**Hand-over after the visit to the garden-centre buyer**

The buyer wants one-handed anvil pruning shears for dead and hard wood: one sharp blade closing onto a blunt jaw. His customers prune fruit trees and old shrubs for hours at a time. Plain shears stall on the thicker wood, and people then twist the tool or use both hands.

What he asks for:

- Takes a 20 mm branch.
- A 300 N squeeze, 100 mm along the moving handle from its joint, puts at least 1,000 N on wood lying 40 mm from the blade's pivot. Most users squeeze with 150 to 200 N.
- One squeeze for each cut. The tool opens by itself when the hand relaxes.
- Shut, no more than 225 mm long and 70 mm wide, to suit belt pouches. No more than 260 g.
- Locks shut with the thumb of the hand that holds it. When locked, the whole cutting edge lies below the jaw's surface, so that it can't catch a pocket or a finger.
- The owner can take up side play in the blade with an ordinary hex key.
- 10,000 cuts without a broken or worn-out part.
- Hangs on a 6 mm shop peg.

It will work in rain, sap and grit, be dropped, and be put away wet.

Volume is 100,000 a year. The buyer's shelf price leaves us about €5 ex works, packed.

We are a medium-sized hand-tool maker. In house or within an hour's drive we have forging, presswork, heat treatment, machining, grinding, plastic and rubber moulding, light-metal and zinc casting, painting and plating. Springs, fasteners, wire parts, bearings and sintered parts come from regular suppliers.

# The design

## How much force is missing

A 300 N squeeze at 100 mm gives 30,000 N mm. With one common pivot that is 30,000 / 40 = 750 N on the wood. The brief asks for 1,000 N, so the tool must multiply the squeeze by at least 1.33, and by more to cover friction and play.

| Option | At the brief's limits | Verdict |
|---|---|---|
| Plain pivot, longer handles | The hand must sit at 133 mm, which makes a 200 mm tool about 235 mm long | Too long |
| Ratchet | Ample force, but several squeezes a cut, plus a pawl and teeth | Fails "one squeeze" |
| Handle pressing on a long blade tail through a bare pin | Enough force, but the pin slides 19 mm along the tail under up to 1.6 kN | Wears |
| The same, with a roller | Enough force in one squeeze, and it rolls | Chosen |

## Trading handle swing for force

The blade turns 30 degrees. At full opening a 20 mm branch then sits about 46 mm from the pivot, and the tips stand 32 mm apart.

The lower handle hinges 27.7 mm from the blade's pivot and carries the roller 30.5 mm from its hinge. The roller runs on a straight flank of the tail, and the handle turns 53 degrees.

| | Open | Shut |
|---|---|---|
| Roller force's lever on the blade | 49.2 mm | 30.2 mm |
| Its lever on the handle | 26.5 mm | 18.6 mm |
| Multiplication | 1.85 | 1.63 |
| Roller force at 300 N | 1,130 N | 1,615 N |
| Force on wood at 40 mm | 1,390 N | 1,220 N |

These forces leave out friction. The price of the gain is a wide-open handle. When shut, the tail lies down inside the lower handle, which keeps the tool narrow.

## A hard contact on a thin tail

The blade is 3 mm thick. At 1,615 N, a 13 mm roller on a 3 mm wide flat sees 0.418 × √(1,615 × 206,000 / (3 × 6.5)) ≈ 1,730 MPa. Both faces must be hardened steel, and the roller can't run on aluminium. Flanges keep the tail central.

The straight flank runs on 1.3 mm past the roller's place when shut. Play and wear let the roller go up to 1.1 mm further, until the handle's fork meets the jaw's foot. With a flank only 0.2 mm longer than the nominal stroke, the roller would run into the curve at the neck and leave an estimated 800 to 1,000 N on the wood in the last 0.5 mm. The longer flank takes about 0.5 mm off the neck.

The tail's weakest section is this neck, beside the spring seat, 8.5 mm wide. Fully open, 1,130 N × 25.5 mm / (3 × 8.5² / 6) is about 800 MPa, before the corner's own effect. This calls for hardened tool steel and a 2 mm radius in that corner.

## Jaw, head and upper handle in one

The €5 decides this. A separate anvil strip and a bolted handle would each add a piece and its fastening. One casting carries the jaw, head, upper handle and hanging eye, and the anvil is a 2 mm groove milled in it. The groove's floor follows the whole edge. The cost is a soft anvil that can't be replaced.

Aluminium wins on mass. The two castings weigh over 100 g, and zinc at about 2.5 times the density would add 150 g or more. Glass-filled nylon is lighter still, but the upper handle's neck carries about 100 MPa at 300 N (an estimate to be tested), too much for wet nylon.

## A pivot the owner can tighten

The pivot carries about 2.2 kN: the roller's 1,615 N and the wood's 1,220 N, added at their angle. A screw threaded into the aluminium would wear its thread each time it is adjusted. Instead, an M4 cap screw pulls a stepped steel sleeve nut against the blade. The sleeve bears in both cheeks and its hexagon stops it turning. It has 0.4 mm of travel for wear.

## Opening and locking

A coil spring between the head and the tail opens both blade and handle. It is 35 mm free, 31.7 mm open and 17.7 mm shut, against 14.4 mm solid. At 1.6 N/mm that gives 5 N and 27 N. The wire stress when shut is 8 × 27 × 6.7 / (π × 0.9³), times 1.2 for curvature, or about 760 MPa.

A flat on the blade's back stops against the slot's roof, and the handle's web stops against the back of the jaw.

For the lock, a thumb slider moves 5 mm and puts a post over the tail's heel. To open, the heel would have to rise out of the handle. Post and heel meet on a 4 degree ramp, shallow enough for friction to hold.

## Materials and processes at 100,000 a year

| Piece | Material | Process, and what it asks |
|---|---|---|
| Frame | Aluminium A380, painted | Die cast with two slides: draft, parting in the blade's plane. Slot broached, so open at both ends; bores and groove machined |
| Lower handle | Aluminium A380, painted | Die cast with one slide: fork, roller bay and tail channel open the same way. Holes drilled in line |
| Grip | TPE | Moulded over the painted frame: thin, even wall ending at shoulders |
| Blade | Tool steel O1, PTFE lacquer | Blanked from strip, hardened; bore, flank and bevels ground |
| Roller | 16MnCr5, nickel-plated | Turned, case-hardened, ground |
| Rivets, 2 | 16MnCr5, nickel-plated | Cold headed; journal case-hardened, end left soft to flare |
| Pivot sleeve | 23MnB4, nickel-plated | Cold headed, drilled, tapped, hardened |
| Lock slider | Acetal | Moulded on its side, without slides |
| Spring | Spring steel, nickel-plated | Coiled with closed ends |

The screw is bought: ISO 4762 M4 × 10, with a 3 mm socket.

## Order of assembly

1. Mould the grip over the painted frame.
2. Push the blade into the head's slot, turned 23 degrees toward shut.
3. Insert the sleeve from the far side, then the screw with thread locker. Set the side play.
4. Squeeze the spring in over its stud and tang.
5. Snap the slider into the lower handle. Add the roller and set its rivet.
6. Slide the handle's fork over the jaw root and set the hinge rivet.
7. Grease, cut a test dowel, lock and pack.

## Check against the brief

The model doesn't yet have the one change that this table asks for before release: its slider still has a pad on one face only.

| Target | Verdict |
|---|---|
| 20 mm branch | Met, centred about 46 mm from the pivot |
| 1,000 N at 40 mm | Not yet shown: 1,220 to 1,390 N before friction, and the roller stays on the straight flank to the end. At a friction of 0.15 the pins take about 11%, and the spring about 20 N: 1,220 × 0.89 − 20 ≈ 1,070 N. A friction of about 0.22 uses up that margin, so measure it with wet, gritty pins; if it falls short, the roller must sit nearer the hinge |
| One squeeze | Met as a movement: one stroke of the handle shuts the blade. Whether 300 N is enough for 20 mm of dead hardwood is to be tested, as are the usual 150 to 200 N, which give only 610 to 810 N at the end of the cut, before friction. If they stall, the multiplication must rise |
| Opens by itself | To be tested. The spring gives only 0.7 N at the hand when fully open: 5 N × 25 mm / 1.85 / 100 mm. If the handle hangs, the spring needs more preload |
| 225 × 70 mm shut | Met: 202 × 63 mm |
| 260 g | Met: about 230 g |
| Thumb lock | Met for the right hand. A left-hander's thumb lies on the other face, so the target is missed there. Before release the slider needs a second pad on that face, joined through its slot: one more moulding, and a trial must show that the fingers don't shift it while cutting. How to join it without binding the two springing legs has to be worked out |
| Edge below the jaw's surface | Met. Pin play lets the locked edge stand an estimated 1 to 1.75 mm off the groove's floor at the tip. With a floor 1.7 mm deep it could be level with the jaw and cut a finger, so the jaw's surface rises 1 mm there: 1.7 + 1 = 2.7 mm of cover against 1.75 mm |
| Side play set by hex key | Met: 3 mm key |
| 10,000 cuts | To be tested, above all the tail's neck and the soft anvil. An anvil that wears out would need a harder, separate strip |
| Rain, sap, grit, drops, wet storage | Not shown: O1 rusts where the lacquer wears off, and grit reaches the roller. Trials must settle whether the blade needs stainless steel and the roller a shield |
| 6 mm peg | Met: 8 mm hole |
| €5 | Not costed. The one-piece frame, milled anvil, stamped blade, headed pins and bought screw serve it |

Still open:

- **Hand span.** Fully open, the tool measures about 118 mm over the handles at 100 mm from the hinge. That is a long reach for a small hand: the swing must shrink, at a cost in force or in blade opening, or the buyer must agree to it.
- **Tail stress.** A full 300 N at that opening puts an estimated 940 MPa of tension and 1,610 MPa of compression in the tail's neck. Few hands can squeeze that hard so far open, but it needs a test, and first a blade hardness chosen to bear it, or a wider neck.
- **Sticking.** Only the spring returns the blade. If it jams in wood the user must rock it free. The roller's chamfered flanges then find the tail again. The handle needs a catch that pulls the tail back, unless the buyer allows rocking.

design.py (build123d, millimetres) builds the pieces and their assembly, and ends with product, the parts list, where each made piece names the folder of its shop programs. Its other words: bodies: what moves as one, the first standing still; joins: how the copies of a body hold; joints: a tree, each at 0 in the pose drawn; after: joints that move first; holds_by: the pair that keeps a setting, or hand, or load; stops: copies that meet at the end of a range; followers: pushed along until they touch; springs: their two ends; order: each copy with the way it comes from, and how far; show: about six seconds of the product at work; set: formed after fitting; limbs: a latch, tab or flap that bends as part of its piece; yearly: how many are made in a year; spec: the ratings, loads, sizes and flows of such a product; turn: leaves its place by turning.

FILE: design.py
"""Compound-action anvil pruner. The lower handle carries a grooved roller that runs on the blade's tail, which is a cam:
the handle turns 53 degrees for the blade's 30, and so multiplies the force in one stroke, without a pawl. A coil spring on the
tail opens blade and handle; the slider's post passes over the tail's heel to lock them shut. The blade's plane is z = 0."""
from functools import cache
from math import cos, radians, sin, tan

from build123d import *


# Linkage. Frame and blade have their origin on the pivot, the lower handle on its hinge.
HINGE = Vector(-6, -27)
HANDLE_OPEN, HANDLE_SWING, BLADE_SWING = -48, 53, 30
AXLE = Vector(30, 5.3)
HALF, DRAFT, CORE_DRAFT = 9, 2, 1
PIN_HOLE, PIVOT_HOLE, FIT = 5, 6, 0.1  # the clearance comes off the pins
STANDING = (Align.CENTER, Align.CENTER, Align.MIN)

# Frame and grip. Outlines run anticlockwise: x, y, corner radius. Cast bodies add the edge's radius, and its depth where it is oval.
HEAD = [(-15.3, -21.7, 0.6, 0.5), (-9.5, -17, 8, 0.5), (5.5, -14.3, 1, 0.6), (14, -4, 18, 1), (43, -1.6, 2, 1),
        (43, 11, 2, 2), (35.5, 11.3, 7, 3, 4.5), (28.3, 23, 5, 3, 4.5), (-10.2, 12.4, 3, 2, 3), (-14, -4, 60, 1.5, 4)]
# Inside the handle's fork the jaw ends in a foot. The fork's floor stays clear of it until the pins' play is taken up and the
# edge bears on the anvil, and keeps the handles apart when the edge is worn. The jaw's tip rises to cover the locked edge
JAW = [(-72.8, -24.2, 1.2, 0.8, 3.5), (-73.8, -31.5, 2.5, 1.8, 4.5), (-51, -43.8, 56, 2.5, 3), (-10, -35.8, 6, 2), (-3, -34.3, 6, 0.8),
       (3, -35.7, 4, 0.8), (9, -36.2, 1.8, 0.8), (2.6, -25.5, 8, 0.6), (3.2, -20, 14, 0.6), (7, -10, 1, 0.6), (-11, -4.7, 1, 0.6),
       (-23.5, -23.5, 44, 0.6), (-54, -33, 34, 0.6)]
NECK = [(35, -0.9, 1.5, 1), (95, 3.9, 60, 1), (108, 3, 1.5, 1), (108, 13.7, 4, 3.5), (88, 16.5, 120, 4), (44, 10.6, 20, 3.6), (35, 11.3, 3.3, 2.8)]
EYE = [(100, 4.3, 1.5, 0.8), (105.5, 2, 6, 0.8), (122, -8.8, 7, 1, 5), (131.5, 5.5, 7, 1.3, 4), (114, 14.8, 30, 4), (100, 16, 5, 4)]
GRIP = [(33, -2.2, 2, 1.5), (95, 2.7, 60, 1.5), (111, 0.3, 2, 1.5), (111, 15.3, 5.5, 5), (88, 18, 120, 6),
        (44, 11.8, 25, 5), (33, 13, 4, 3.5)]
# A recess in the far side of the jaw, along its neutral line, keeps the casting sound
RECESS = [(-52, -34.8, 1.1, 0.8), (-52, -37.7, 1.1, 0.8), (-40, -37.6, 40, 0.8), (-13, -33.3, 2, 0.8), (-12, -21.5, 5, 0.8), (0, -22, 1.1, 0.8),
          (0, -19.3, 1.1, 0.8), (-13, -15, 2, 0.8), (-23, -25.8, 20, 0.8), (-36.5, -34.3, 25, 0.8)]
RECESS_FLOOR = -3
JAW_HALF, NECK_HALF, EYE_HALF, GRIP_HALF, EYE_TAPER = 5, 7, 7.8, 8.4, (0.01, -0.004)
GRIP_FROM, GRIP_TO = 38.5, 104.5
HANG_AT, HANG_D, HANG_DRAFT = (120.7, 1), 8, 6
# Cored pockets that key the grip, and one in the far side of the eye: middle, slope, length, floor, side
KEYS = [*((at, 5, 13.5, 3.8, side) for at in ((47, 5.3), (62.5, 7), (78, 8.7), (93.5, 10)) for side in (1, -1)),
        ((110.5, 7), -28, 10, -3.5, -1)]
KEY_WIDE, KEY_DRAFT, CORE_R = 3, 3.5, 0.8
# The blade's slot is cored, and broached right through to parallel sides. Its sloping floor begins at the heel of the edge
SLOT_SLOPE, SLOT_FLOOR, SLOT_ROOF, SLOT_FROM, SLOT_TO, SLOT_WIDE = -22, -16.2, 11.5, -20, 45, 3.1
POCKET = [(9.5, -80), (39, -80), (37, 1), (31.2, 15.2), (21.5, 16.3), (11, 14.6)]  # room for tail and spring
POCKET_HALF = 4.6
STUD, STUD_D, STUD_LONG = Vector(27, 15.7), 4.4, 3.5  # spring stud
GROOVE = 2  # width of the anvil groove

# Pivot: an ISO 4762 M4 screw draws a stepped sleeve against the blade, and so sets its side play.
THREAD, THREAD_PITCH, SCREW_LONG, SCREW_HEAD_D, SCREW_HEAD_HIGH, SOCKET, SOCKET_DEEP = 4, 0.7, 10, 7, 4, 3, 2
SCREW_SEAT, SINK_D = 4.8, 7.4
# The sleeve bears in both cheeks, its hexagon keeps it from turning, and it has room to follow wear
SLEEVE_HOLE, HEX, HEX_CORNERS, HEX_HIGH, HEX_PLAY, SLEEVE_END, TAKE_UP = 8, 9, 9.9, 2, 0.1, -8.8, 0.4

# Lower handle: its body, the slider's rail, and the fork and channel inside.
HANDLE = [(-9, 7.8, 7.5, 0.8), (-6, -7.5, 12, 0.9), (10, -15.3, 20, 1.4), (18, -15.3, 4, 2), (28, -4, 16, 3), (41, -6, 10, 3),
          (45.5, -10.4, 3, 2.7, 3.5), (53.5, -4.6, 16, 3.3, 4.5), (112, -7.2, 14, 3.3, 5.5), (124.5, -14.7, 3.3, 2.7, 8), (128.7, -7.5, 5.5, 2.7, 8),
          (116.5, 3, 7, 1.2, 3.5), (110, 1.5, 10, 1, 2), (41, 1.5, 0.6, 0.6), (40.7, 8, 20, 0.6), (41.8, 14.3, 0.9, 0.6), (39.3, 14.3, 0.9, 0.6),
          (37.5, 10.3, 2, 0.7)]
RAIL = [(38.5, 0, 1, 0.6), (114, -1, 1, 0.6), (114, 1.2, 1, 0.6), (101, 4.3, 90, 0.6), (73, 5.3, 2.5, 0.6), (72.3, 13.6, 1.5, 0.6),
        (40.3, 13.6, 1, 0.6)]
RAIL_HALF = 6
WEB_TIP = Vector(2.5, -9)  # the web's front end, which stops the handle against the jaw
FORK = [(-30, -30), (WEB_TIP.X - 0.5, -30), tuple(WEB_TIP)[:2], (14, -11), (18, -8.6), (19, 50), (-30, 50)]
BAY = [(16, -9), (17, -9), (25, -3.2), (38.5, -3), (39.5, 50), (15, 50)]  # room for the roller
CHANNEL = [(36, -2), (46, -5.5), (51, -4.8), (56, -2.3), (112, -3.6), (120, -7.3), (123, 50), (35, 50)]
FORK_HALF, BAY_HALF, CHANNEL_HALF = JAW_HALF + 0.1, 4.1, 2.6

BLADE_T = 3
EDGE_CENTRE, EDGE_R, EDGE_END, EDGE_RUN = Vector(-40.3, 32.3), 41, -70, 9
BEVEL, HONE, HONE_WIDE = 4.5, 22, 0.9
SEAT, SEAT_ANGLE, TANG_WIDE, TANG_LONG, TANG_ROOT = Vector(23.4, -16.4), 73, 3.2, 3.5, 0.8
THROAT, TAIL_END = [((-13, -5), 3), ((5, -15.8), 20)], ((29, -44.3), 1.5)  # corners, each with its radius
SEAT_CORNERS = [(-4.3, 0.8), (5.2, 2)]  # across the seat, and radius: the larger one lies in the tail's neck
SPUR = [((30.8, -16.5), 1.2), ((28.3, -15.7), 1)]
SHOULDER, STOP_FLAT = ((19.9, -5.6), 3), [(-4.2, 10), (-18, 26)]  # open, the flat of the back lies against the slot's roof
BACK = [((-62, 14), 18), ((-72.6, 8.7), 1)]

# Roller, rivets and spring.
ROLLER_D, FLANGE_D, ROLLER_WIDE, TRACK, LEAD_IN, RIM_CHAMFER = 13, 15.6, 8, 4, 0.6, 0.3
RIVET_HEAD_D, RIVET_HEAD_HIGH, RIVET_RIM = 7.4, 1.4, 0.5
HOLLOW_D, HOLLOW_DEEP, SET_D = 3.4, 2, 6  # the hollow end is flared flush on the far side
SPRING_D, WIRE, COILS, SPRING_FREE = 7.6, 0.9, 14, 35
SPRING_FOOT = SEAT + Vector(0, 0.6)  # the end coil leans on the front of its seat

# Lock slider, placed on the lower handle; the pad's outline is its side view.
PAD = [(43, 0, 0.6, 0.8, 5), (67.5, 0, 0.6, 0.5), (67.5, 2.7, 1.2, 1, 5), (57, 2.7, 25, 0.6, 1.5), (48, 4.8, 8, 0.6, 1.5), (43, 4.3, 1.5, 1, 5)]
PAD_WIDE, RIB_FROM, RIB_PITCH, RIBS, LOCK_TRAVEL = 11.4, 45.5, 1.2, 18, 5
# Under the pad stand the post that holds the heel down, a snap leg, the detent leg and a rear guide. Post and guide ride on
# the slot's upper wall, where heel and detent press them, so that the slot's play is lost to neither
LOCK_AT, POST_LONG, POST_WIDE, PLAY, LOCK_SLOT = Vector(48.8, 7.9), 3.6, 4, 0.15, 4.2
LEDGE_LONG, RAMP = 3.5, 4  # post and heel meet on a self-locking ramp
SNAP, DETENT, GUIDE = (53.4, 2.2), (56.6, 3), (60.6, 1.9)  # front face and length of each
LEG_THICK, FOOT, FOOT_HIGH, BARB, BARB_LONG = 2, 0.6, 1.5, 0.7, 2.2  # the snap leg touches the slot with its foot only
DETENT_ROOT, DETENT_TIP, NOSE_R = 2.4, 1.3, 0.9  # a tapered leg, with a round nose at its end
RIDGE_AT, RIDGE_HIGH, RIDGE_FLANK = 2.1, 0.7, 30  # the ridge that the nose clicks over, so far along its travel


def turned(point, angle):
    return Vector(point).rotate(Axis.Z, angle)


def polar(length, angle):
    return turned((length, 0), angle)


def on_handle(point, swing=0):
    """Where a point of the lower handle lies on the frame."""
    return HINGE + turned(point, HANDLE_OPEN + swing)


def loop(corners, radii):
    """A closed wire with rounded corners."""
    arcs = []
    for k, (b, r) in enumerate(zip(corners, radii)):
        u, v = (b - corners[k - 1]).normalized(), (corners[(k + 1) % len(corners)] - b).normalized()
        reach = r * tan(radians(u.get_angle(v)) / 2)
        arcs.append(Edge.make_tangent_arc(b - u * reach, u, b + v * reach))
    return Wire([edge for a, b in zip(arcs, arcs[1:] + arcs[:1]) for edge in (a, Edge.make_line(a @ 1, b @ 0))])


def cushion(outline, half, taper=(0, 0)):
    """A cast body: the outline, drafted both ways from the parting, with edges whose radius changes from corner to corner.
    It loses the share taper of its thickness for each mm in x and y from its first corner."""
    points = [Vector(row[:2]) for row in outline]

    def level(rise, angle):
        corners, radii = [], []
        for k, row in enumerate(outline):
            corner, edge, depth = row[2], row[3], row[-1]
            u, v = (points[k] - points[k - 1]).normalized(), (points[(k + 1) % len(points)] - points[k]).normalized()
            z = rise * (half - depth * (1 - sin(radians(angle))))
            inset = z * tan(radians(DRAFT)) + edge * (1 - cos(radians(angle)))
            point = points[k] + turned(u + v, 90) * inset / (1 + u.dot(v))
            corners.append(point + Vector(0, 0, z * (1 - (point - points[0]).dot(Vector(taper)))))
            radii.append(max(corner - inset, 0.3) if u.cross(v).Z > 0 else corner)
        return loop(corners, radii)

    rounds = [level(1, angle) for angle in (0, 22.5, 45, 67.5, 90)]
    faces = [*Shell.make_loft([level(0, 0), rounds[0]], ruled=True).faces(), *Shell.make_loft(rounds).faces(), Face(rounds[-1])]
    return Solid(Shell(faces + [face.mirror(Plane.XY) for face in faces])).fix()


def core(outline, half, start, way, draft=CORE_DRAFT):
    """What a slide leaves hollow: the outline, half thick each side at start, and thicker along the way that it is drawn."""
    lift = [half + (Vector(p) - Vector(start)).dot(Vector(way)) * tan(radians(draft)) for p in outline]
    return Solid.make_loft([Wire.make_polygon([(*p, side * z) for p, z in zip(outline, lift)]) for side in (-1, 1)], ruled=True)


@cache
def grip_zone():
    """The stretch of the upper handle between the grip's two shoulders."""
    with BuildPart() as zone:
        with BuildSketch(Plane.XZ):
            lean = 12 * tan(radians(DRAFT))
            Polygon((GRIP_FROM, 0), (GRIP_FROM - lean, -12), (GRIP_TO + lean, -12), (GRIP_TO, 0), (GRIP_TO + lean, 12), (GRIP_FROM - lean, 12), align=None)
        extrude(amount=30, both=True)
    return zone.part


@cache
def frame_body():
    """The frame as the two die halves form it."""
    with BuildPart() as body:
        add(cushion(JAW, JAW_HALF))
        with BuildSketch(Location(HINGE, HANDLE_OPEN)):  # room for the handle's web, and the shoulder that stops it
            with Locations(WEB_TIP + Vector(0, 1.5)):
                Rectangle(15, 15, align=(Align.MIN, Align.MAX))
        extrude(amount=JAW_HALF + 1, both=True, taper=-DRAFT, mode=Mode.SUBTRACT)
        add([cushion(HEAD, HALF), cushion(EYE, EYE_HALF, EYE_TAPER)])
        add(Pos(0, 0, RECESS_FLOOR - HALF) * cushion(RECESS, HALF), mode=Mode.SUBTRACT)
        with BuildSketch(Plane.XY.offset(SCREW_SEAT)):
            Circle(SINK_D / 2)
        extrude(amount=HALF, taper=-DRAFT, mode=Mode.SUBTRACT)
        with BuildSketch(Plane.XY.offset(SLEEVE_END + HEX_HIGH + TAKE_UP)):
            RegularPolygon((HEX + HEX_PLAY) / 2, 6, major_radius=False)
        extrude(amount=-HALF, taper=-DRAFT, mode=Mode.SUBTRACT)
        add(grip_zone(), mode=Mode.SUBTRACT)
        add(cushion(NECK, NECK_HALF))
        with BuildSketch():
            with Locations(HANG_AT):
                Circle(HANG_D / 2)
        extrude(amount=HALF, both=True, taper=-HANG_DRAFT, mode=Mode.SUBTRACT)
        for at, slope, length, floor, side in KEYS:
            with BuildSketch(Location((*at, side * floor), slope)):
                SlotOverall(length, KEY_WIDE)
            key = extrude(amount=side * (HALF - floor), taper=-KEY_DRAFT, mode=Mode.PRIVATE)
            add(key.fillet(CORE_R, key.edges().group_by(Axis.Z)[min(side, 0)]), mode=Mode.SUBTRACT)
    return body.part


@cache
def head_pocket():
    """The room for tail and spring, drawn downward."""
    with BuildPart() as pocket:
        add(core(POCKET, POCKET_HALF, (0, 15), (0, -1), DRAFT))
        fillet(pocket.edges().filter_by(lambda e: e.center().Y > -70), CORE_R)
        with BuildSketch(Plane.XZ.offset(STUD_LONG - STUD.Y)):
            with Locations((STUD.X, 0)):
                Circle(STUD_D / 2 - 0.5)
        extrude(amount=-STUD_LONG - 1, taper=-8, mode=Mode.SUBTRACT)
    return pocket.part


def make_frame():
    with BuildPart() as frame:
        add(frame_body())
        add(head_pocket(), mode=Mode.SUBTRACT)
        with Locations(Location(turned((SLOT_FROM, SLOT_FLOOR), SLOT_SLOPE), SLOT_SLOPE)):
            Box(SLOT_TO - SLOT_FROM, SLOT_ROOF - SLOT_FLOOR, SLOT_WIDE, align=(Align.MIN, Align.MIN, Align.CENTER), mode=Mode.SUBTRACT)
        with BuildSketch(Rot(0, 0, BLADE_SWING)):  # the groove's floor is the anvil, and follows the whole edge
            with BuildLine():
                edge = cutting_edge()
                add(edge)
                Polyline(edge @ 1, EDGE_CENTRE, edge @ 0)
            make_face()
        extrude(amount=GROOVE / 2, both=True, mode=Mode.SUBTRACT)
        with Locations(HINGE):
            Hole(PIN_HOLE / 2)
        Hole(PIVOT_HOLE / 2)
        Cylinder(SLEEVE_HOLE / 2, HALF, rotation=(180, 0, 0), align=STANDING, mode=Mode.SUBTRACT)
    return frame.part


@cache
def grip_body():
    return cushion(GRIP, GRIP_HALF) & grip_zone()


def make_grip():
    with BuildPart() as grip:
        add(grip_body())
        add(frame_body(), mode=Mode.SUBTRACT)
    return grip.part


@cache
def handle_body():
    """The lower handle as the two die halves form it."""
    with BuildPart() as body:
        add([cushion(HANDLE, HALF), cushion(RAIL, RAIL_HALF)])
        upper = LOCK_AT + Vector(0, POST_WIDE / 2)
        with BuildSketch():  # the slider's slot
            with Locations(upper):
                Rectangle(sum(GUIDE) + LOCK_TRAVEL - LOCK_AT.X, LOCK_SLOT, align=(Align.MIN, Align.MAX))
        extrude(amount=RAIL_HALF + 1, both=True, taper=-0.5, mode=Mode.SUBTRACT)
        with BuildSketch(Location((DETENT[0] + DETENT[1] / 2 + RIDGE_AT, upper.Y - LOCK_SLOT + RIDGE_HIGH))) as ridge:
            flank = 2 * RIDGE_HIGH / tan(radians(RIDGE_FLANK))
            Polygon((0, 0), (-flank, -2 * RIDGE_HIGH), (flank, -2 * RIDGE_HIGH), align=None)
            fillet(ridge.vertices().sort_by(Axis.Y)[-1], 0.5)
        extrude(amount=0.1 - RAIL_HALF, taper=0.5)
    return body.part


@cache
def handle_core():
    """The fork, the roller's bay and the channel behind them, drawn upward."""
    with BuildPart() as room:
        add(core(CHANNEL, CHANNEL_HALF, (0, 0), (0, 1), DRAFT))
        fillet(room.edges().filter_by(lambda e: e.center().Y < 40), CORE_R)
        add([core(BAY, BAY_HALF, WEB_TIP, (0, 1)), core(FORK, FORK_HALF, WEB_TIP, (0, 1))])
    return room.part


def make_lower_handle():
    with BuildPart() as handle:
        add(handle_body())
        add(handle_core(), mode=Mode.SUBTRACT)
        with Locations(*(Plane(at - Vector(0, 0, HALF), z_dir=(0, 0, -1)) for at in (Vector(), AXLE))):
            CounterSinkHole(PIN_HOLE / 2, SET_D / 2, counter_sink_angle=90)
    return handle.part


def when_shut(point):
    """Where a point of the lower handle lies on the blade when both are shut."""
    return turned(on_handle(point, HANDLE_SWING), -BLADE_SWING)


def cutting_edge():
    """An arc from beyond the tip, and a straight run to the heel of the edge."""
    with BuildLine() as edge:
        arc = CenterArc(EDGE_CENTRE, EDGE_R, -155, 155 + EDGE_END)
        PolarLine(arc @ 1, EDGE_RUN, EDGE_END + 90)
    return edge.wire()


def cam_flank():
    """The cam is a straight flank: where it touches the roller open and shut, and its direction toward the tail's end."""
    along = (on_handle(AXLE) - when_shut(AXLE)).normalized()
    return *(p + turned(along, 90) * ROLLER_D / 2 for p in (on_handle(AXLE), when_shut(AXLE))), along


def ramp(x):
    """The point of the post's underside, x behind its front."""
    return LOCK_AT + Vector(x, (POST_LONG - x) * tan(radians(RAMP)) - POST_WIDE / 2)


@cache
def blade_outline():
    first, last, flank = cam_flank()
    ledge = [(when_shut(ramp(x)), 1.2) for x in (LEDGE_LONG, -1.2)]
    seat = [(SEAT + polar(across, SEAT_ANGLE + 90), radius) for across, radius in SEAT_CORNERS]
    stop = [(turned((x, SLOT_ROOF), SLOT_SLOPE), radius) for x, radius in STOP_FLAT]
    # The flank runs on past the roller's shut place, further than play and wear can take the roller
    tail = [*THROAT, (last - flank * 3.5, 7), (first + flank * 2, 1.5), TAIL_END, *ledge, *SPUR, *seat, SHOULDER, *stop, *BACK]
    with BuildSketch() as outline:
        with BuildLine():
            arc = CenterArc(EDGE_CENTRE, EDGE_R, -143, 143 + EDGE_END)
            run = PolarLine(arc @ 1, EDGE_RUN, EDGE_END + 90)
            Polyline(run @ 1, *[point for point, _ in tail], arc @ 0)
        make_face()
        with Locations(Location(SEAT, SEAT_ANGLE)):
            RectangleRounded(2 * TANG_LONG, TANG_WIDE, 1.4)
        for point, radius in tail + [(SEAT + polar(TANG_WIDE / 2, SEAT_ANGLE + turn), TANG_ROOT) for turn in (-90, 90)]:
            fillet(outline.vertices().sort_by_distance(point)[0], radius)
    return outline.sketch


def make_blade():
    with BuildPart() as blade:
        add(blade_outline())
        extrude(amount=BLADE_T / 2, both=True)
        Hole(PIVOT_HOLE / 2)
        path, land = cutting_edge(), HONE_WIDE * tan(radians(HONE))
        for side in (1, -1):
            with BuildSketch(Plane(path @ 0, x_dir=turned(path % 0, 90), z_dir=path % 0 * side)):
                Polygon((-1, 0), (0, 0), (HONE_WIDE, land), (20 + HONE_WIDE, land + 20 * tan(radians(BEVEL))), (-1, BLADE_T), align=None)
            sweep(path=path, mode=Mode.SUBTRACT)
    return blade.part


def make_roller():
    with BuildPart() as roller:
        Cylinder(FLANGE_D / 2, ROLLER_WIDE)
        chamfer(roller.edges().filter_by(GeomType.CIRCLE), RIM_CHAMFER)
        with BuildSketch():
            Circle(FLANGE_D)
            Circle(ROLLER_D / 2, mode=Mode.SUBTRACT)
        extrude(amount=TRACK / 2, both=True, mode=Mode.SUBTRACT)
        mouth = roller.edges().filter_by(GeomType.CIRCLE).group_by(SortBy.RADIUS)[-1]
        chamfer(mouth.filter_by_position(Axis.Z, -TRACK / 2 - 0.1, TRACK / 2 + 0.1), LEAD_IN)  # finds the tail again after a blade has stuck
        Hole(PIN_HOLE / 2)
    return roller.part


def make_rivet():
    shank, flare, hollow = (PIN_HOLE - FIT) / 2, SET_D / 2, HOLLOW_D / 2
    with BuildPart() as rivet:
        with BuildSketch(Plane.XZ):
            with BuildLine():
                side = Polyline((0, HALF + RIVET_HEAD_HIGH), (0, HOLLOW_DEEP - HALF), (hollow, HOLLOW_DEEP - HALF), (hollow, flare - shank - HALF),
                                (hollow + flare - shank, -HALF), (flare, -HALF), (shank, flare - shank - HALF), (shank, HALF),
                                (RIVET_HEAD_D / 2, HALF), (RIVET_HEAD_D / 2, HALF + RIVET_RIM))
                TangentArc(side @ 0, side @ 1, tangent=(1, 0))
            make_face()
        revolve(axis=Axis.Z)
    return rivet.part


def make_pivot_sleeve():
    with BuildPart() as sleeve:
        with BuildSketch(Plane.XY.offset(SLEEVE_END)):
            RegularPolygon(HEX / 2, 6, major_radius=False)
            Circle(HEX_CORNERS / 2, mode=Mode.INTERSECT)
        extrude(amount=HEX_HIGH)
        with Locations((0, 0, SLEEVE_END)):
            Cylinder((SLEEVE_HOLE - FIT) / 2, -SLOT_WIDE / 2 - SLEEVE_END, align=STANDING)
            Cylinder((PIVOT_HOLE - FIT) / 2, SCREW_SEAT - TAKE_UP - SLEEVE_END, align=STANDING)
        chamfer(sleeve.edges().sort_by(Axis.Z)[-1], 0.3)  # finds the blade's bore
        Hole(THREAD / 2)
    return sleeve.part

def make_pivot_screw():
    with BuildPart() as screw:
        Cylinder(SCREW_HEAD_D / 2, SCREW_HEAD_HIGH, align=STANDING)
        fillet(screw.edges().sort_by(Axis.Z)[-1], 0.4)
        Cylinder(THREAD / 2, SCREW_LONG, rotation=(180, 0, 0), align=STANDING)
        with BuildSketch(Plane.XY.offset(SCREW_HEAD_HIGH)):
            RegularPolygon(SOCKET / 2, 6, major_radius=False)
        extrude(amount=-SOCKET_DEEP, mode=Mode.SUBTRACT)
    return screw.part


def make_spring():
    with BuildPart() as spring:
        with BuildSketch():
            Circle(SPRING_D / 2)
            Circle(SPRING_D / 2 - WIRE, mode=Mode.SUBTRACT)
        extrude(amount=(STUD - SPRING_FOOT).length)
    return spring.part

def make_lock_slider():
    floor, upper = RAIL_HALF + PLAY, POST_WIDE / 2
    root, tip, end, back = floor + 1, -floor - BARB_LONG, -RAIL_HALF, upper - FOOT - LEG_THICK
    face = upper - LOCK_SLOT + NOSE_R
    legs = {SNAP: [(back, root), (back, tip), (upper - FOOT, tip), (upper + BARB, -floor - 0.5), (upper + BARB, -floor), (upper, -floor),
                   (upper, FOOT_HIGH - floor), (upper - FOOT, FOOT_HIGH + FOOT - floor), (upper - FOOT, root)],
            DETENT: [(face, root), (face, end), (face + DETENT_TIP, end), (face + DETENT_ROOT, floor), (face + DETENT_ROOT, root)],
            GUIDE: [(-upper, root), (-upper, CHANNEL_HALF), (face, -CHANNEL_HALF), (face, end), (upper, end), (upper, root)]}
    with BuildPart() as slider:
        add(Plane.XZ.offset(-LOCK_AT.Y) * Pos(0, floor) * cushion(PAD, PAD_WIDE / 2))
        tops = [slider.part.find_intersection_points(Axis((RIB_FROM + k * RIB_PITCH, LOCK_AT.Y + 0.1, 20), (0, 0, -1)))[0][0] for k in range(RIBS)]
        with Locations([top - Vector(0, 0.1, 0.15) for top in tops]):
            for side in (90, -90):
                Cone(0.45, 0.3, PAD_WIDE / 2 - 1, rotation=(side, 0, 0), align=STANDING)
        with BuildSketch(Plane.XY.offset(end)):
            Polygon(ramp(0), ramp(POST_LONG), LOCK_AT + Vector(POST_LONG, upper), LOCK_AT + Vector(0, upper), align=None)
        extrude(amount=root - end)
        for (x, length), profile in legs.items():
            with BuildSketch(Plane.YZ.offset(x)):
                Polygon(*[(LOCK_AT.Y + y, z) for y, z in profile], align=None)
            extrude(amount=length, dir=(1, 0, 0))
        with Locations((DETENT[0] + DETENT[1] / 2, LOCK_AT.Y + face, end)):
            Cylinder(NOSE_R, FOOT_HIGH, align=STANDING)
    return slider.part


LYING = Location((0, 0, HALF), 90)
LOWER = LYING * Location(HINGE, HANDLE_OPEN)
UP = [0, 0, 1]


def world(point, place=LYING):
    return list((place * Pos(Vector(point))).position)


def way(angle):
    """A direction in the blade's plane."""
    return list(polar(1, angle + 90))


if __name__ == "__main__":
    rivet = make_rivet()
    assembly = Compound(children=[
        LYING * make_frame(),  # Frame-1
        LYING * make_grip(),  # Grip-1
        LYING * make_blade(),  # Blade-1
        LYING * make_pivot_sleeve(),  # Pivot sleeve-1
        LYING * Pos(0, 0, SCREW_SEAT) * make_pivot_screw(),  # Pivot screw-1
        LYING * Plane(SPRING_FOOT, z_dir=STUD - SPRING_FOOT).location * make_spring(),  # Spring-1
        LOWER * make_lower_handle(),  # Lower handle-1
        LOWER * make_lock_slider(),  # Lock slider-1
        LOWER * Pos(AXLE) * make_roller(),  # Roller-1
        LOWER * rivet,  # Rivet-1
        LOWER * Pos(AXLE) * rivet,  # Rivet-2
    ])

product = {
    "name": "Anvil pruning shears",
    "yearly": 100000,
    "pieces": {
        "Frame": {"folder": "frame", "material": "aluminium A380", "finish": "silver paint"},
        "Grip": {"folder": "grip", "material": "TPE", "finish": "black rubber"},
        "Blade": {"folder": "blade", "material": "tool steel O1", "finish": "#2b2b2d paint"},  # a non-stick PTFE lacquer
        "Pivot sleeve": {"folder": "pivot_sleeve", "material": "bolt steel 23MnB4", "finish": "nickel"},
        "Pivot screw": {"bought": f"ISO4762 M{THREAD}x{SCREW_LONG}", "finish": "nickel"},
        "Spring": {"folder": "spring", "material": "spring steel", "finish": "nickel"},
        "Lower handle": {"folder": "lower_handle", "material": "aluminium A380", "finish": "silver paint"},
        "Lock slider": {"folder": "lock_slider", "material": "acetal (POM)", "finish": "black plastic"},
        "Roller": {"folder": "roller", "material": "case-hardening steel 16MnCr5", "finish": "nickel"},
        "Rivet": {"folder": "rivet", "material": "case-hardening steel 16MnCr5", "finish": "nickel", "set": True},
    },
    "bodies": {"frame": ["Frame-1", "Grip-1", "Pivot sleeve-1", "Pivot screw-1"], "blade": ["Blade-1"],
               "handle": ["Lower handle-1", "Rivet-1", "Rivet-2"], "roller": ["Roller-1"], "slider": ["Lock slider-1"]},
    "joins": [["Pivot screw-1", "Pivot sleeve-1", "glue"],  # thread locker, which a hex key can still undo
              ["Grip-1", "Frame-1", "overmould"], ["Rivet-1", "Lower handle-1", "stake"], ["Rivet-2", "Lower handle-1", "stake"]],
    "joints": [
        {"name": "squeeze", "type": "hinge", "on": "frame", "moves": "handle", "at": world(HINGE), "axis": UP, "range": [0, HANDLE_SWING],
         "after": {"unlock": LOCK_TRAVEL}, "holds_by": ["Lock slider-1", "Blade-1"]},  # a slider left forward is pushed back by the tail
        {"name": "cut", "type": "hinge", "on": "frame", "moves": "blade", "at": world((0, 0)), "axis": UP, "range": [0, BLADE_SWING]},
        {"name": "roll", "type": "hinge", "on": "handle", "moves": "roller", "at": world(AXLE, LOWER), "axis": UP},  # the tail turns it
        {"name": "unlock", "type": "slide", "on": "handle", "moves": "slider", "at": world(LOCK_AT, LOWER), "axis": way(HANDLE_OPEN),
         "range": [0, LOCK_TRAVEL], "holds_by": ["detent", "Lower handle-1"]}],  # the detent leg springs aside at the ridge
    "limbs": [{"name": name, "of": "Lock slider-1", "at": world((x, LOCK_AT.Y, RAIL_HALF), LOWER), "axis": way(HANDLE_OPEN + turn), "range": [0, 4],
               "box": [[x - 0.5, LOCK_AT.Y - 3, -HALF], [x + length + 0.5, LOCK_AT.Y + 3, RAIL_HALF]]}
              for name, (x, length), turn in (("front leg", SNAP, 180), ("detent", DETENT, 0))],
    "followers": [{"joint": "cut", "between": ["Blade-1", "Roller-1"], "toward": -1},
                  {"joint": "detent", "between": ["detent", "Lower handle-1"], "toward": -1}],
    "stops": [{"joint": "squeeze", "at": 0, "between": ["Lower handle-1", "Frame-1"]},
              {"joint": "cut", "at": 0, "between": ["Blade-1", "Frame-1"]},
              {"joint": "cut", "at": BLADE_SWING, "between": ["Blade-1", "Frame-1"]},  # the edge lands before the handle reaches the jaw's foot
              {"joint": "unlock", "at": 0, "between": ["Lock slider-1", "Lower handle-1"]},
              {"joint": "unlock", "at": LOCK_TRAVEL, "between": ["Lock slider-1", "Lower handle-1"]}],
    "springs": [{"copy": "Spring-1", "from": ["blade", world(SPRING_FOOT)], "to": ["frame", world(STUD)]}],
    "order": [
        {"put": ["Frame-1"]},
        {"put": ["Grip-1"], "from": way(90), "travel": 30},  # moulded in place
        {"put": ["Blade-1"], "turn": {"at": world((0, 0)), "axis": UP, "angle": 23}, "path": [list(polar(70, SLOT_SLOPE - 90))]},
        {"put": ["Pivot sleeve-1"], "from": [0, 0, -1], "travel": 20},
        {"put": ["Pivot screw-1"], "from": UP, "travel": 20},
        {"put": ["Spring-1"], "from": way(-90), "travel": 30},  # squeezed, and let go over stud and tang
        {"group": "handle", "steps": [
            {"put": ["Lower handle-1"]},
            {"put": ["Lock slider-1"], "from": UP, "travel": 20},
            {"put": ["Roller-1"], "from": way(HANDLE_OPEN + 90), "travel": 20},
            {"put": ["Rivet-2"], "from": UP, "travel": 22}]},
        {"put": ["@handle"], "from": way(-85), "travel": 30},
        {"put": ["Rivet-1"], "from": UP, "travel": 22}],
    "show": [{"move": {"unlock": LOCK_TRAVEL}, "seconds": 0.5}, {"move": {"squeeze": HANDLE_SWING}, "seconds": 1.2},
             {"move": {"squeeze": 0}, "seconds": 0.8}, {"move": {"squeeze": HANDLE_SWING}, "seconds": 1.2},
             {"move": {"unlock": 0}, "seconds": 0.7}, {"move": {"unlock": LOCK_TRAVEL}, "seconds": 0.7},
             {"move": {"squeeze": 0}, "seconds": 0.8}],
    "spec": {"work": [{"drive": "squeeze", "by": "hand", "out": "cut", "travel": BLADE_SWING, "newtons": 40000}],  # N mm: 1000 N on a branch at 40
             "loads": [{"joint": "squeeze", "newtons": 300}], "size": [None, 200, None], "grams": 230},
}
